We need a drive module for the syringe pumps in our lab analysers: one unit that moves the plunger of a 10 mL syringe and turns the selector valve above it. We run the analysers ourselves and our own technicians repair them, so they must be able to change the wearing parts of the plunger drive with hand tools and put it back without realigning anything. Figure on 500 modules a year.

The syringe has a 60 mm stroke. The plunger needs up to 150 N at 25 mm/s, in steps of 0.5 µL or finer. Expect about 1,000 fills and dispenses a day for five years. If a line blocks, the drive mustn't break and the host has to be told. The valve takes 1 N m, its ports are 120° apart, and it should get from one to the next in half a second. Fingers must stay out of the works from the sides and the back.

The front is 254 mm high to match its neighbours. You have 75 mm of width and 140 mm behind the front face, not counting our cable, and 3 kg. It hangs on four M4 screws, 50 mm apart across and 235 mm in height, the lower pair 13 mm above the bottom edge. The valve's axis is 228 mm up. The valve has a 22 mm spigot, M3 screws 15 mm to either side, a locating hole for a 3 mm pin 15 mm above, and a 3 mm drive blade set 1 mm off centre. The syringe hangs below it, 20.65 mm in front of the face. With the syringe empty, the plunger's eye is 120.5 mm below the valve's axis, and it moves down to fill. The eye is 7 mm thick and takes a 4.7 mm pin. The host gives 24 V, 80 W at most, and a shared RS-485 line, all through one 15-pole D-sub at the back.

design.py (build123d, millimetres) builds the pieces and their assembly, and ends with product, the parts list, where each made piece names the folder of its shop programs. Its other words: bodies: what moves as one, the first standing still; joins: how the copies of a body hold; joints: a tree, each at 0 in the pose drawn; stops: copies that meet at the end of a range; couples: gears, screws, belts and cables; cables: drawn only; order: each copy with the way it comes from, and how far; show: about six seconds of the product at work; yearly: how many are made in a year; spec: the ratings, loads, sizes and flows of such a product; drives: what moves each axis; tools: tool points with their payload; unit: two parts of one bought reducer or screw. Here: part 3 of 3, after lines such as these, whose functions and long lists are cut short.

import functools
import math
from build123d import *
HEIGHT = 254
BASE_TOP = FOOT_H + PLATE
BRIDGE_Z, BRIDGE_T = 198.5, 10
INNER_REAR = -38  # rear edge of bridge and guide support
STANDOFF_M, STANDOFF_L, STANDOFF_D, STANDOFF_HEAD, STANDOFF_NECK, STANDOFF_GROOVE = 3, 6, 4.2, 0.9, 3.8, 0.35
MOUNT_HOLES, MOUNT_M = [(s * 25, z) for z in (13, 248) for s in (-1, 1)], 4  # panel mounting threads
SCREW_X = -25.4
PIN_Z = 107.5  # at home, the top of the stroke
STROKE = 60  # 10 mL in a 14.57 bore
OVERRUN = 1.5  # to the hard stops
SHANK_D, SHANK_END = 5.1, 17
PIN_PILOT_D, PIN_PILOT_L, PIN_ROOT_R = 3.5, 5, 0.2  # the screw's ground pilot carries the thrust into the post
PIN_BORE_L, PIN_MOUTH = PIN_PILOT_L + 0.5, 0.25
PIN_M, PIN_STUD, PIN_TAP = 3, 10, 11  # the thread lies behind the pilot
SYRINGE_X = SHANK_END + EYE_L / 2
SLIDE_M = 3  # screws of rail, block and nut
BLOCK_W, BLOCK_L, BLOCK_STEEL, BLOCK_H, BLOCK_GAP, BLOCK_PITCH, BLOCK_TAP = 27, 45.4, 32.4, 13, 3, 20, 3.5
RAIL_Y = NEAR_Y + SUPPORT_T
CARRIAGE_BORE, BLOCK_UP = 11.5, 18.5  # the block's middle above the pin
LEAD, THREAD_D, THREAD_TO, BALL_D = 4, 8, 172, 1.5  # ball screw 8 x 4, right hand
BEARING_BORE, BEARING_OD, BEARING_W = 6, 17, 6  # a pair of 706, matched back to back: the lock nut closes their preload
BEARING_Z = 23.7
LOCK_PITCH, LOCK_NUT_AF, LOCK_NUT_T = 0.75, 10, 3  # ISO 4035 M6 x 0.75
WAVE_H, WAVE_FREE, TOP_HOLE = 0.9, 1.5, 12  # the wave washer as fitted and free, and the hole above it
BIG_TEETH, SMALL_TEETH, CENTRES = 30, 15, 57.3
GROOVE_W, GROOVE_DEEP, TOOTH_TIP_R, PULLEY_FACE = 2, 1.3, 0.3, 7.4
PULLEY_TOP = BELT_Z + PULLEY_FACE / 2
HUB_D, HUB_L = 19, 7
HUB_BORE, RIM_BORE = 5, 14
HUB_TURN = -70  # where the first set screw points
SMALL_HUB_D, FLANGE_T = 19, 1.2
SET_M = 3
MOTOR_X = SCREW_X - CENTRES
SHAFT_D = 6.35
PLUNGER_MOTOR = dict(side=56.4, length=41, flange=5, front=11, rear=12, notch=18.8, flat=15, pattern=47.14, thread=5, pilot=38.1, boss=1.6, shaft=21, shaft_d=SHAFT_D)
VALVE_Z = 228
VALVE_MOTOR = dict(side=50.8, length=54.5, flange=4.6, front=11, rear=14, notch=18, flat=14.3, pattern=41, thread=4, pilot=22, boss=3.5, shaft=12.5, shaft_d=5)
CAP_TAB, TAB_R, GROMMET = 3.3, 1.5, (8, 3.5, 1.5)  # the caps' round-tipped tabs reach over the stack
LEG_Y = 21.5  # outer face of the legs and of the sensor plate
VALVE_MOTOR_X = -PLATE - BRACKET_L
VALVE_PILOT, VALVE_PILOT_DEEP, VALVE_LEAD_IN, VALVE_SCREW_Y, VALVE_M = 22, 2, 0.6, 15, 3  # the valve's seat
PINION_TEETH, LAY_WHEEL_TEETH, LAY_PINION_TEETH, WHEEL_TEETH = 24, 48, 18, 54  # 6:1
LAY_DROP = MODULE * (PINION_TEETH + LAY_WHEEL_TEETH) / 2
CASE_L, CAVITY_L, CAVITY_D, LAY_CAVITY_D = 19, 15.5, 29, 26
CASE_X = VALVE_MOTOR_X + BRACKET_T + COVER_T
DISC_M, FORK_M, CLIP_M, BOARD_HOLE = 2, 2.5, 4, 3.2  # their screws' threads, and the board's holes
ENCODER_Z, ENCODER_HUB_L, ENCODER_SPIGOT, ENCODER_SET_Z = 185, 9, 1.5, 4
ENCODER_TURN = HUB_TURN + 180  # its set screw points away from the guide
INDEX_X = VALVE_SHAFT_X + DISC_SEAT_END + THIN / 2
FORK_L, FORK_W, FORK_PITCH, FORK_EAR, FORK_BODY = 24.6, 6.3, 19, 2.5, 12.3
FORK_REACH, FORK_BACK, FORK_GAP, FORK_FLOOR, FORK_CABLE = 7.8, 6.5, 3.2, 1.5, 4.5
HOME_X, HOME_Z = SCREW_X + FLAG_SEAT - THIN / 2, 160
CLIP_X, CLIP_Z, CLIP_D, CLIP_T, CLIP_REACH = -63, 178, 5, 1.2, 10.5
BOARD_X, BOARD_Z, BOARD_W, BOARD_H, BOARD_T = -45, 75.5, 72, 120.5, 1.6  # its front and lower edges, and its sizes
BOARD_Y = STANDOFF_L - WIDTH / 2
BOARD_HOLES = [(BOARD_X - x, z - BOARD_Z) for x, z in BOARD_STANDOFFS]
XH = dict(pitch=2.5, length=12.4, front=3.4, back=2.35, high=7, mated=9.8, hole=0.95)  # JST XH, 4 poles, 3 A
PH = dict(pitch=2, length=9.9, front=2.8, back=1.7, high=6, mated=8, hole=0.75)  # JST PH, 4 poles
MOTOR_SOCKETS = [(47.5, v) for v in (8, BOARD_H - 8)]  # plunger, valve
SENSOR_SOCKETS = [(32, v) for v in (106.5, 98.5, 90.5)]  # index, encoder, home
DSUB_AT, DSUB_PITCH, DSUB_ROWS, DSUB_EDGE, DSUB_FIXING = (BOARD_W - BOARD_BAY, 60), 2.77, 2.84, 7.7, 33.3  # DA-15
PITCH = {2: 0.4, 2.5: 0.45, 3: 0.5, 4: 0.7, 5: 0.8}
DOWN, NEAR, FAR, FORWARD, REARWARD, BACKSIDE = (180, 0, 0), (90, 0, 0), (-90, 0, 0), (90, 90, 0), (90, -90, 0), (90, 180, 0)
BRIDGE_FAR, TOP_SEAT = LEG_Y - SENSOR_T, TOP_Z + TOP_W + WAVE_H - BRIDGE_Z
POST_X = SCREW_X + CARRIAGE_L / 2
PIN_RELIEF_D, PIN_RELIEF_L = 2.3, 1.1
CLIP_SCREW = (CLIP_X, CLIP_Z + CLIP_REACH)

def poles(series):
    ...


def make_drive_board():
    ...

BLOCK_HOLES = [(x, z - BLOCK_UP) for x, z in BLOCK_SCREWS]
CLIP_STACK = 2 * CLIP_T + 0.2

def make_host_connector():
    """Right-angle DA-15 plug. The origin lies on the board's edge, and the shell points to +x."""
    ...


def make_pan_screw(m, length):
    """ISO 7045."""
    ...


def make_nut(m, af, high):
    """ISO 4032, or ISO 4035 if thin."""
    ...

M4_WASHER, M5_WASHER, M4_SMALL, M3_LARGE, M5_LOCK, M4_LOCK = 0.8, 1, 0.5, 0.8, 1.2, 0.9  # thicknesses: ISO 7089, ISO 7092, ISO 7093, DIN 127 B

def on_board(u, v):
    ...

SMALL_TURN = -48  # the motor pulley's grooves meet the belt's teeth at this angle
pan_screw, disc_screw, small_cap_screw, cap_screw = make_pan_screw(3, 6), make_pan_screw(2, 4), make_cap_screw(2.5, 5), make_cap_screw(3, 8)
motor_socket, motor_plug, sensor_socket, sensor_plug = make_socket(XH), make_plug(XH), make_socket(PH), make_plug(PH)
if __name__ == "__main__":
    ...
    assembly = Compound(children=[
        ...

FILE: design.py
        Location((CLIP_X, LEG_Y + CLIP_STACK + M4_WASHER, CLIP_SCREW[1]), FAR) * make_pan_screw(CLIP_M, 10),  # Clip screw-1
        Location((CLIP_X, BRIDGE_FAR, CLIP_SCREW[1]), NEAR) * make_nut(CLIP_M, 7, 3.2),  # Clip nut-1
        Location((BOARD_X, BOARD_Y, BOARD_Z), BACKSIDE) * make_drive_board(),  # Drive board-1
        *[on_board(u, v) * pan_screw for u, v in BOARD_HOLES],  # Board screw
        on_board(*DSUB_AT) * make_host_connector(),  # Host connector-1
        *[on_board(u, v) * motor_socket for u, v in MOTOR_SOCKETS],  # Motor socket
        *[on_board(u, v) * motor_plug for u, v in MOTOR_SOCKETS],  # Motor plug
        *[on_board(u, v) * sensor_socket for u, v in SENSOR_SOCKETS],  # Sensor socket
        *[on_board(u, v) * sensor_plug for u, v in SENSOR_SOCKETS],  # Sensor plug
    ])


# ---- Product data

PX, NX, PY, NY, PZ, NZ = [1, 0, 0], [-1, 0, 0], [0, 1, 0], [0, -1, 0], [0, 0, 1], [0, 0, -1]
ALUMINIUM, STAINLESS, SHEET_STEEL, STAINLESS_SHEET = "aluminium 6061-T6", "stainless steel 303", "mild steel S235", "stainless steel 304"
TEMPERED, TOUGH_STEEL, CASE_STEEL = "stainless steel 420", "alloy steel 42CrMo4", "case-hardening steel 16MnCr5"
LINED_STRIP = "mild steel strip with sintered bronze and PTFE lining"
BLACK, CLEAR_ANODISED, NICKEL, BLACKENED = "black anodised", "aluminium", "satin nickel", "blackened steel"
BALL_SCREW = "ball screw and nut 8 x 4, thread 133 long, ends machined to order, preloaded, 1.9 kN"
LARGE_PULLEY = "timing pulley round-tooth 3 mm, 30 teeth, 6 mm belt, plain acetal rim on an aluminium hub, bore 5"
THRUST_BEARING = "angular contact ball bearing 706, 6 x 17 x 6, of a matched back-to-back pair, light preload, 2 kN"


def copies(name, count, first=1):
    return [f"{name}-{k}" for k in range(first, first + count)]


def made(name, material, finish, **more):
    return {name: {"folder": name.lower().replace(" ", "_"), "material": material, "finish": finish, **more}}


def bought(what, *names, **more):
    return {name: {"bought": what, **more} for name in names}


def thread(male, d, start, end, pitch=None):
    return {"male": male, "d": d, "pitch": pitch or PITCH[d], "from": list(start), "to": list(end)}


def set_screw_threads(bore, outside, z):
    return [thread(False, SET_M, (outside / 2, 0, z), (bore / 2, 0, z)), thread(False, SET_M, (0, outside / 2, z), (0, bore / 2, z))]


def motor_pieces(name, what, motor, grams):
    half, shaft_grams = motor["pattern"] / 2, round(0.006 * motor["shaft_d"] ** 2 * (motor["shaft"] + motor["front"]))
    holes = [thread(False, motor["thread"], (x, y, 0), (x, y, -motor["flange"])) for x in (-half, half) for y in (-half, half)]
    return {**bought(what, f"{name} caps", material="die-cast aluminium", finish="#c9cfca paint", grams=round(0.15 * grams), threads=holes),
            **bought(what, f"{name} stator", material="laminated steel", finish="#232527 paint", grams=round(0.85 * grams) - shaft_grams),
            **bought(what, f"{name} shaft", material=STAINLESS, finish="ground steel", grams=shaft_grams),
            **bought(what, f"{name} grommet", material="rubber", finish="black rubber", grams=0.05)}


def motor_copies(name):
    return [f"{name} {part}-1" for part in ("caps", "stator", "grommet", "shaft")]


def put(names, way=None, travel=20, **more):
    return {"put": [names] if isinstance(names, str) else names, **({"from": way, "travel": travel} if way else {}), **more}


def group(name, *steps):
    return {"group": name, "steps": list(steps)}


def outward(angle):
    return [math.cos(math.radians(angle)), math.sin(math.radians(angle)), 0]


WIRE_D, SENSOR_CABLE_D = 1.3, 2.3  # the three sensor cables fill their clip
WIRE_COLOURS = ["black plastic", "green plastic", "red plastic", "blue plastic"]


def plug_top(socket, series, along=0):
    return [BOARD_X - socket[0] + along, BOARD_Y + BOARD_T + series["mated"], BOARD_Z + socket[1]]


def motor_leads():
    """Four leads from each motor's grommet to its plug, in nested bends."""
    leads = []
    x0, z0 = MOTOR_X - PLUNGER_MOTOR["side"] / 2 - GROMMET[2], BASE_TOP + PLUNGER_MOTOR["length"] - PLUNGER_MOTOR["rear"] / 2
    x1, z1 = VALVE_MOTOR_X - VALVE_MOTOR["length"] + VALVE_MOTOR["rear"] / 2, VALVE_Z - VALVE_MOTOR["side"] / 2 - GROMMET[2]
    for k, (along, colour) in enumerate(zip(poles(XH), WIRE_COLOURS)):
        y = (k - 1.5) * 1.6
        low, high = (plug_top(socket, XH, along) for socket in MOTOR_SOCKETS)
        for way in ([([x0, y, z0], NX), ([x0 - 5, y, z0 + 5], PZ), ([x0 - 5, y, low[2] - 7], PZ), ([x0 + 2, y, low[2]], PX), ([low[0] - 9, y, low[2]], PX), (low, NY)],
                    [([x1, y, z1], NZ), ([x1, y, high[2] + 6], NZ), ([x1 + 6, y, high[2]], PX), (high, NY)]):
            leads.append({"d": WIRE_D, "finish": colour, "through": [["frame", p, d] for p, d in way]})
    return leads


def sensor_cables():
    """From each fork through the clip to its plug."""
    y, axis, edge = LEG_Y + FORK_CABLE, LEG_Y + CLIP_T + CLIP_D / 2, FORK_W / 2
    starts = [[([INDEX_X, y, VALVE_Z - edge], NZ), ([INNER_REAR - 3, y, BRIDGE_Z], [-0.5, 0, -0.87])], [([SCREW_X - edge, y, ENCODER_Z], NX)], [([HOME_X, y, HOME_Z + edge], PZ)]]
    cables = []
    for start, (dy, dz), socket in zip(starts, ((-0.65, 1.15), (1.35, 0), (-0.65, -1.15)), SENSOR_SOCKETS):
        end = plug_top(socket, PH)
        way = [*start, ([CLIP_X + 6, axis + dy, CLIP_Z + dz], NX), ([CLIP_X - 4, axis + dy, CLIP_Z + dz], NX), ([end[0], axis + dy - 11, CLIP_Z + 1.5 * dz], NY), (end, NY)]
        cables.append({"d": SENSOR_CABLE_D, "finish": "grey plastic", "through": [["frame", p, d] for p, d in way]})
    return cables


THRUST = 150  # N: 92 from 0.55 MPa in the 10 mL syringe, 15 of seal drag, and a margin
PORT = 120  # degrees between the valve's ports

product = {
    "name": "Modular syringe pump drive",
    "yearly": 500,
    "pieces": {
        **made("Base", ALUMINIUM, BLACK), **made("Front plate", ALUMINIUM, BLACK), **made("Side plate", ALUMINIUM, BLACK, set=True), **made("Rear foot", ALUMINIUM, BLACK),
        **made("Guide support", ALUMINIUM, BLACK), **made("Bridge", ALUMINIUM, BLACK), **made("Guard", "aluminium 5052-H32", BLACK), **made("Label", "PET", "white plastic"),
        **made("Bearing housing", ALUMINIUM, CLEAR_ANODISED), **made("Bearing retainer", ALUMINIUM, CLEAR_ANODISED), **made("Bearing spacer", STAINLESS, "stainless steel"),
        **made("Encoder hub", ALUMINIUM, CLEAR_ANODISED), **made("Encoder disc", STAINLESS_SHEET, "stainless steel"),
        **made("Carriage", ALUMINIUM, CLEAR_ANODISED), **made("Home flag", STAINLESS_SHEET, "stainless steel"),
        **made("Plunger post", TEMPERED, "stainless steel", threads=[thread(False, PIN_M, (0, 0, SHANK_END - POST_X - PIN_BORE_L), (0, 0, SHANK_END - POST_X - PIN_TAP))]),

        **made("Plunger screw", TEMPERED, "stainless steel", threads=[thread(True, PIN_M, (0, 0, -PIN_PILOT_L - PIN_RELIEF_L), (0, 0, -PIN_STUD))]),
        **made("Valve bracket", SHEET_STEEL, NICKEL), **made("Disc cap", SHEET_STEEL, NICKEL), **made("Gear housing", ALUMINIUM, CLEAR_ANODISED), **made("Gear cover", ALUMINIUM, CLEAR_ANODISED),
        **made("Motor pinion", TOUGH_STEEL, BLACKENED), **made("Layshaft wheel", TOUGH_STEEL, BLACKENED), **made("Layshaft pinion", CASE_STEEL, BLACKENED),
        **made("Valve wheel", CASE_STEEL, BLACKENED), **made("Valve shaft", STAINLESS, "stainless steel"), **made("Index disc", STAINLESS_SHEET, "stainless steel"),
        **made("Sensor plate", SHEET_STEEL, NICKEL), **made("Drive board", "FR4", "green"),
        **motor_pieces("Plunger motor", "NEMA stepper motor 23, 56 x 41, tapped flange, D shaft 6.35, 2.8 A, 1.4 mH, 0.55 N m", PLUNGER_MOTOR, 450),
        **motor_pieces("Valve motor", "hybrid stepper motor 50 x 55, tapped flange, D shaft 5, 2 A, 0.5 N m", VALVE_MOTOR, 560),
        **bought("profile rail and carriage miniature 12, long, 120 long, 3.72 kN", "Guide rail", material="bearing steel", finish="ground steel", grams=78),
        **bought("profile rail and carriage miniature 12, long, 120 long, 3.72 kN", "Guide block", material="bearing steel", finish="ground steel", grams=54,
                 threads=[thread(False, SLIDE_M, (x, BLOCK_H, z), (x, BLOCK_H - BLOCK_TAP, z)) for x, z in BLOCK_HOLES]),
        **bought(BALL_SCREW, "Lead screw", material="bearing steel", finish="bright steel", grams=63, threads=[thread(True, BEARING_BORE, (0, 0, PULLEY_TOP), (0, 0, BEARING_Z - 0.5), LOCK_PITCH)]),
        **bought(BALL_SCREW, "Drive nut", material="bearing steel", finish="grey steel", grams=26),
        **bought(THRUST_BEARING, "Thrust bearing outer ring", material="bearing steel", finish="ground steel", grams=4),
        **bought(THRUST_BEARING, "Thrust bearing inner ring", material="bearing steel", finish="ground steel", grams=2),
        **bought("BEARING 625", "Top bearing outer ring", "Top bearing inner ring"),
        **bought(f"wave spring washer for bearing 625, 15.6 x 12.8 x 0.2, free height {WAVE_FREE}, 20 N at {WAVE_H}", "Wave washer", material="spring steel", finish="bright steel", grams=0.1, flexible=True),
        **bought("bore circlip DIN 472 16 x 1, groove 16.8 x 1.1", "Circlip", material="spring steel", finish="blackened spring steel", grams=0.6, flexible=True),
        **bought("flanged composite bush 8 x 10 x 5.5, flange 15", "Valve bush", material=LINED_STRIP, finish="tin-plated steel", grams=1.9),
        **bought("wrapped composite bush 4 x 5.5 x 4", "Layshaft bush", material=LINED_STRIP, finish="tin-plated steel", grams=0.34),
        **bought("flanged plastic bush, bore 10, outside 12, 5 long, flange 18 x 1", "Guide bush", material="filled pa6 with solid lubricant", finish="dark grey plastic", grams=0.45),
        **bought(LARGE_PULLEY, "Pulley hub", material=ALUMINIUM, finish=CLEAR_ANODISED, grams=7.3, threads=set_screw_threads(HUB_BORE, HUB_D, -HUB_L / 2)),
        **bought(LARGE_PULLEY, "Pulley rim", material="acetal (POM)", finish="black plastic", grams=4.1),
        **bought("timing pulley round-tooth 3 mm, 15 teeth, 6 mm belt, flanged, aluminium, bore 6.35", "Motor pulley", material=ALUMINIUM, finish=BLACK, grams=7.2,
                 threads=set_screw_threads(SHAFT_D, SMALL_HUB_D, PULLEY_FACE + HUB_L / 2)),
        **bought("timing belt round-tooth 3 mm, 6 wide, endless, 183 long, 61 teeth", "Belt", material="rubber", finish="black rubber", grams=2.4, flexible=True),
        **bought("slotted optical switch 5 V 20 mA, gap 3.2, two ears, with cable", "Optical fork", material="PC", finish="black plastic", grams=4),
        **bought("nylon P-clip 5 mm, 10 wide, M4, black", "Cable clip", material="pa6", finish="black plastic", grams=0.6, flexible=True),
        **bought("D-sub DA-15 board plug, right angle, 5 A a pin: 24 V supply inlet and serial port", "Host connector", material="PBT and steel", finish="zinc steel", grams=11),
        **bought("JST XH board header, 4 poles, 3 A", "Motor socket", material="pa6", finish="white plastic", grams=0.5),
        **bought("JST XH plug, 4 poles, 3 A", "Motor plug", material="pa6", finish="white plastic", grams=0.5),
        **bought("JST PH board header, 4 poles, 2 A", "Sensor socket", material="pa6", finish="white plastic", grams=0.3),
        **bought("JST PH plug, 4 poles, 2 A", "Sensor plug", material="pa6", finish="white plastic", grams=0.3),
        **bought("self-clinching standoff M3 x 6, through thread, steel", "Standoff", material="zinc steel", finish="zinc steel", grams=0.41,
                 threads=[thread(False, STANDOFF_M, (0, 0, STANDOFF_L), (0, 0, 0))]),
        **bought("ISO10642 M2.5x8", "Side screw", finish="blackened steel"),
        **bought("ISO10642 M2.5x12", "Front screw", "Foot screw", "Support screw", "Retainer screw", "Gear case screw", finish="blackened steel"),
        **bought("ISO10642 M2.5x16", "Bridge screw", finish="blackened steel"),
        **bought("ISO4762 M2.5x5", "Flag screw"), **bought("ISO4762 M2.5x8", "Sensor plate screw"),
        **bought("ISO4762 M3x6", "Standoff screw"), **bought("ISO4762 M3x8", "Rail screw"), **bought("ISO4762 M3x10", "Nut screw"), **bought("ISO4762 M3x20", "Block screw"),
        **bought("ISO4762 M4x10", "Valve motor screw", finish="blackened steel"), **bought("ISO4762 M5x14", "Plunger motor screw", finish="stainless steel"),
        **bought("ISO7045 M2x4", "Encoder disc screw", "Index disc screw"), **bought("ISO7045 M2.5x5", "Fork screw", "Disc cap screw"), **bought("ISO7045 M3x6", "Board screw", finish="blackened steel"),
        **bought("ISO7045 M2.5x6", "Guard screw", "Bracket screw", finish="blackened steel"), **bought("ISO7045 M4x10", "Clip screw"), **bought("ISO7089 M4", "Clip washer"), **bought("ISO4032 M4", "Clip nut"),
        **bought("small washer M4, ISO 7092, 4.3 x 8 x 0.5", "Valve motor washer", material="steel", finish="blackened steel", grams=0.14),
        **bought("ISO7380 M3x6", "Wheel screw"), **bought("large washer M3, ISO 7093, 3.2 x 9 x 0.8", "Wheel washer", material="mild steel", finish="zinc steel", grams=0.35),
        **bought("ISO4026 M3x6", "Encoder set screw", "Motor pulley set screw", "Hub set screw"), **bought("ISO4026 M3x4", "Cheek screw"), **bought("ISO4026 M3x3", "Pinion set screw"),
        **bought("ISO2338 3x12", "Dowel", "Support dowel"), **bought("ISO2338 3x10", "Valve pin"), **bought("ISO2338 2.5x8", "Case dowel"), **bought("ISO2338 2x6", "Index peg", "Sensor plate peg"),
        **bought("ISO4035 M6x0.75", "Lock nut"), **bought("ISO7089 M5", "Plunger motor washer"),
        **bought("spring lock washer M5, DIN 127 B, 5.1 x 9.2 x 1.2", "Plunger motor lock washer", material="zinc steel", finish="zinc steel", grams=0.36),
        **bought("spring lock washer M4, DIN 127 B, 4.1 x 7.6 x 0.9", "Valve motor lock washer", material="spring steel", finish="blackened steel", grams=0.19),
    },
    "bodies": {
        "frame": ["Base-1"],
        "carriage": ["Carriage-1", "Guide block-1", *copies("Block screw", 4), *copies("Cheek screw", 2), "Drive nut-1", *copies("Nut screw", 4),
                     "Plunger post-1", "Plunger screw-1", "Home flag-1", *copies("Flag screw", 2)],
        "lead screw": ["Lead screw-1", *copies("Thrust bearing inner ring", 2), "Bearing spacer-1", "Lock nut-1", "Top bearing inner ring-1", "Encoder hub-1", "Encoder disc-1",
                       *copies("Encoder disc screw", 2), "Encoder set screw-1", "Pulley hub-1", "Pulley rim-1", *copies("Hub set screw", 2)],
        "plunger rotor": ["Plunger motor shaft-1", "Motor pulley-1", *copies("Motor pulley set screw", 2)],
        "valve shaft": ["Valve shaft-1", "Valve wheel-1", "Wheel washer-1", "Wheel screw-1", "Index peg-1", "Index disc-1", *copies("Index disc screw", 2)],
        "layshaft": ["Layshaft pinion-1", "Layshaft wheel-1"],
        "valve rotor": ["Valve motor shaft-1", "Motor pinion-1", "Pinion set screw-1"],
    },
    # Bushes are drawn at nominal size, and are sold with the oversize of their press fit
    "joins": [
        *[[pin, "Front plate-1", "press"] for pin in [*copies("Dowel", 2), "Valve pin-1", "Guide bush-1"]],
        *[[pin, plate, "press"] for plate, first in (("Base-1", 1), ("Bridge-1", 3)) for pin in copies("Support dowel", 2, first)],
        *[[standoff, "Side plate-1", "press"] for standoff in copies("Standoff", 5)],
        *[[pin, "Bridge-1", "press"] for pin in copies("Sensor plate peg", 2)], ["Index peg-1", "Valve shaft-1", "press"],
        *[[bush, "Gear housing-1", "press"] for bush in [*copies("Valve bush", 2), "Layshaft bush-1"]],
        ["Layshaft bush-2", "Gear cover-1", "press"], ["Case dowel-1", "Gear cover-1", "press"],
        ["Label-1", "Side plate-1", "glue"], ["Plunger post-1", "Carriage-1", "press"],
        ["Layshaft wheel-1", "Layshaft pinion-1", "press"], ["Valve wheel-1", "Valve shaft-1", "press"],
        *[[socket, "Drive board-1", "solder"] for socket in ["Host connector-1", *copies("Motor socket", 2), *copies("Sensor socket", 3)]],
        *[[f"{kind} plug-{k}", f"{kind} socket-{k}", "press"] for kind, count in (("Motor", 2), ("Sensor", 3)) for k in range(1, count + 1)],
    ],
    "joints": [
        {"name": "plunger", "type": "slide", "on": "frame", "moves": "carriage", "at": [SCREW_X, RAIL_Y + BLOCK_H, PIN_Z + BLOCK_UP], "axis": PZ, "range": [-STROKE - OVERRUN, OVERRUN]},
        {"name": "lead screw", "type": "hinge", "on": "frame", "moves": "lead screw", "at": [SCREW_X, 0, BEARING_Z + BEARING_W], "axis": PZ},
        {"name": "plunger rotor", "type": "hinge", "on": "frame", "moves": "plunger rotor", "at": [MOTOR_X, 0, BASE_TOP], "axis": PZ},
        {"name": "valve", "type": "hinge", "on": "frame", "moves": "valve shaft", "at": [CASE_X + CASE_L, 0, VALVE_Z], "axis": PX},
        {"name": "layshaft", "type": "hinge", "on": "frame", "moves": "layshaft", "at": [CASE_X + CAVITY_L / 2, 0, VALVE_Z - LAY_DROP], "axis": PX},
        {"name": "valve rotor", "type": "hinge", "on": "frame", "moves": "valve rotor", "at": [VALVE_MOTOR_X, 0, VALVE_Z], "axis": PX},
    ],
    "stops": [{"joint": "plunger", "at": end, "between": ["Plunger post-1", "Front plate-1"]} for end in (-STROKE - OVERRUN, OVERRUN)],
    "couples": [
        {"follows": "lead screw", "drive": "plunger", "ratio": -360 / LEAD, "between": ["Lead screw-1", "Drive nut-1"], "unit": True},
        {"follows": "plunger rotor", "drive": "lead screw", "ratio": BIG_TEETH / SMALL_TEETH, "between": ["Motor pulley-1", "Pulley rim-1"], "belt": "Belt-1"},
        {"follows": "layshaft", "drive": "valve", "ratio": -WHEEL_TEETH / LAY_PINION_TEETH, "between": ["Layshaft pinion-1", "Valve wheel-1"]},
        {"follows": "valve rotor", "drive": "layshaft", "ratio": -LAY_WHEEL_TEETH / PINION_TEETH, "between": ["Motor pinion-1", "Layshaft wheel-1"]},
    ],
    # Plunger: the board's divider caps the motor at 1.37 A peak, which gives 0.19 N m, of which the detent takes 0.018. Through the 2:1 belt (95%) and the ball screw
    # (90%, with 0.04 N m of drag) it stalls at 405 N. At full speed, 750 rpm, it loses a tenth, and 0.01 N m more on a ramp of 0.1 s: that leaves 325 N,
    # or 50% more torque than the rated load asks. The controller can only lower that current. For the 10 mL syringe it sets 250 N and adds what speed and ramp take,
    # which keeps 48% more torque than the working load asks. The encoder reports a stall; the screw doesn't lock itself, so it backs freely off either stop.
    # At 2 mm a motor turn the rotor acts as 127 kg at the pin and holds 0.04 J at full speed. If the plunger then bottoms, the pin takes 560 to 790 N, and yields at 1140;
    # a hit on a stop puts 1.2 kN at most on the ball screw, which is rated 1.9.
    # Valve: the divider sets 2.8 A peak, the motor's full 2 A r.m.s.; its 0.25 N m running and 0.5 holding, through 6:1 at 85%, give 1.3 and 2.5 N m.
    # At the rated torque the first stage's flanks (30 HRC, good for 750 MPa) bear 410, and the second's (60 HRC, good for 1500) bear 570.
    "drives": [
        {"joint": "plunger", "by": ["Plunger motor stator-1", "Plunger motor shaft-1"], "rated": 200, "peak": 400, "speed": 25},
        {"joint": "valve", "by": ["Valve motor stator-1", "Valve motor shaft-1"], "rated": 1, "peak": 2, "speed": 400},
    ],
    "tools": [{"on": "Plunger screw-1", "at": [SYRINGE_X, 0, PIN_Z], "payload_kg": round(THRUST / 9.81, 1)}],
    # Rails: 24 V, 3.3 A at most, from the host through the D-sub J1 and the fuse F1; 5 V, 0.5 A, from the regulator U1 on the drive board.
    # Plunger motor, 1.37 A peak a phase: stepper driver U4 (4 A), socket J2, four leads. Valve motor, 2.8 A peak a phase: stepper driver U5, socket J3, four leads.
    # Index fork: J4; encoder fork: J5; home fork: J6. Each has a screened cable for 5 V, ground and its output, to an input of the controller U2.
    # There is no brake, fan or stop button: the host stops both drives by cutting the 24 V, and the screw's drag and the motor's detent then hold 120 N.
    "cables": motor_leads() + sensor_cables(),
    # The lock nut and each inner screw without a lock washer get threadlocker, the post gets retaining compound, the plunger screw has a nylon locking patch,
    # and screw, rail and gears are greased; none of these is drawn
    "order": [
        put("Base-1"), put(copies("Support dowel", 2), PZ), put("Rear foot-1", NZ), put(copies("Foot screw", 3), PZ),
        put("Bearing housing-1", PZ), *[put([f"Thrust bearing outer ring-{k}", f"Thrust bearing inner ring-{k}"], PZ) for k in (1, 2)],
        # The retainer's screws take 0.2 N m, which clamps the outer rings with 1.5 kN.
        put("Bearing retainer-1", PZ), put(copies("Retainer screw", 4), PZ),
        group("guide", put("Guide support-1"), put(["Guide rail-1", "Guide block-1"], PY), put(copies("Rail screw", 3), PY),
              put(copies("Rail screw", 2, 4), PY, aside={"Guide block-1": [0, 0, -STROKE]})),
        put("@guide", PZ), put(copies("Support screw", 2), NZ),
        group("carriage", put("Carriage-1"), put("Plunger post-1", PX), put("Home flag-1", NX), put(copies("Flag screw", 2), NX)),
        put("@carriage", PY), put(copies("Cheek screw", 2), NX, 8), put(copies("Block screw", 4), PY, 30),
        put(["Lead screw-1", "Drive nut-1"], PZ, 150), put("Bearing spacer-1", NZ, 30), put("Lock nut-1", NZ, 30),
        put(["Pulley hub-1", "Pulley rim-1"], NZ), *[put(f"Hub set screw-{k + 1}", outward(HUB_TURN + 90 * k), 8) for k in (0, 1)],
        # Rail and screw now stand where they stay. The nut's screws are tightened with the carriage run down to the fixed bearings.
        put(copies("Nut screw", 4), PZ),
        group("encoder", put("Encoder hub-1"), put("Encoder disc-1", PZ), put(copies("Encoder disc screw", 2), PZ)),
        put("@encoder", PZ, 40), put("Encoder set screw-1", outward(ENCODER_TURN), 8),
        group("bridge", put("Bridge-1"), put(copies("Support dowel", 2, 3), NZ), put(copies("Sensor plate peg", 2), PY),
              put("Wave washer-1", NZ), put(["Top bearing outer ring-1", "Top bearing inner ring-1"], NZ), put("Circlip-1", NZ)),
        put("@bridge", PZ), put(copies("Bridge screw", 2), PZ),
        group("front", put("Front plate-1"), put([*copies("Dowel", 2), "Valve pin-1", "Guide bush-1"], NX)),
        put("@front", PX, 35), put(copies("Front screw", 4), PX), put("Plunger screw-1", PX),
        group("plunger motor", put(motor_copies("Plunger motor")), put("Motor pulley-1", NZ),
              *[put(f"Motor pulley set screw-{k + 1}", outward(SMALL_TURN + 90 * k), 8) for k in (0, 1)]),
        # The endless belt is looped over the small pulley's flange and slid onto the large one before the motor is drawn back; it stands as threaded
        put("@plunger motor", PZ, 30), put("Belt-1", in_place="threaded"),
        put(copies("Plunger motor washer", 2), NZ), put(copies("Plunger motor lock washer", 2), NZ), put(copies("Plunger motor screw", 2), NZ),
        group("sensors", put("Sensor plate-1"), put(copies("Optical fork", 2, 2), PY), put(copies("Fork screw", 4, 3), PY),
              put("Cable clip-1", PY), put("Clip washer-1", PY), put("Clip screw-1", PY), put("Clip nut-1", NY)),
        put("@sensors", PY), put(copies("Sensor plate screw", 2), PY),
        group("layshaft", put("Layshaft pinion-1"), put("Layshaft wheel-1", NX)),
        group("valve motor", put(motor_copies("Valve motor")), put("Motor pinion-1", PX), put("Pinion set screw-1", PY, 8)),
        group("cover", put("Gear cover-1"), put(["Layshaft bush-2", "Case dowel-1"], NX)),
        group("valve shaft", put("Valve shaft-1"), put("Index peg-1", PX, 35), put("Index disc-1", PX, 35), put(copies("Index disc screw", 2), PX, 30)),
        group("gearbox", put("Gear housing-1"), put("Valve bush-1", NX, 25), put(["Valve bush-2", "Layshaft bush-1"], PX), put("@valve shaft", PX, 30),
              put("Valve wheel-1", NX), put("Wheel washer-1", NX), put("Wheel screw-1", NX), put("@layshaft", NX, 25), put("@cover", NX)),
        group("valve drive", put("Valve bracket-1"), put("@gearbox", PX, 60), put(copies("Gear case screw", 4), NX), put("@valve motor", NX),
              put(copies("Valve motor washer", 4), PX), put(copies("Valve motor lock washer", 4), PX), put(copies("Valve motor screw", 4), PX), put("Optical fork-1", PY), put(copies("Fork screw", 2), PY),
              put("Disc cap-1", PZ), put(copies("Disc cap screw", 2), NY)),
        # The shaft finds its place in the guide bush, and the bracket is then tightened where it stands.
        put("@valve drive", NX, 40), put(copies("Bracket screw", 4), PX),
        group("board", put("Drive board-1"), put(["Host connector-1", *copies("Motor socket", 2), *copies("Sensor socket", 3)], PY)),
        group("side", put("Side plate-1"), put(copies("Standoff", 5), NY), put("@board", PY), put(copies("Board screw", 3), PY), put("Label-1", NY)),
        put("@side", NY, 30), put(copies("Side screw", 7), NY), put(copies("Standoff screw", 2), PY, 60),
        put([*copies("Motor plug", 2), *copies("Sensor plug", 3)], PY),
        put("Guard-1", PY, 70), put(copies("Guard screw", 4), PY),
    ],
    # The valve opens to the source, the plunger draws a full syringe, the valve turns to the outlet and the plunger dispenses.
    "show": [
        {"move": {"valve": PORT}, "seconds": 0.5},
        {"move": {"plunger": -STROKE}, "seconds": 2.5, "steady": True},
        {"move": {"valve": -PORT}, "seconds": 0.8},
        {"move": {"plunger": 0}, "seconds": 2.5, "steady": True},
        {"move": {"valve": 0}, "seconds": 0.5},
    ],
    "spec": {
        "size": [None, None, HEIGHT], "grams": 2770, "volts": 24, "watts": 80,
        "mates": [["Front plate-1", f"M{MOUNT_M}"], ["Front plate-1", f"M{VALVE_M}"]],
        "loads": [{"on": "Plunger screw-1", "newtons": THRUST, "way": NZ, "at": [SYRINGE_X, 0, PIN_Z]}, {"joint": "valve", "newton_metres": 1}],
    },
}
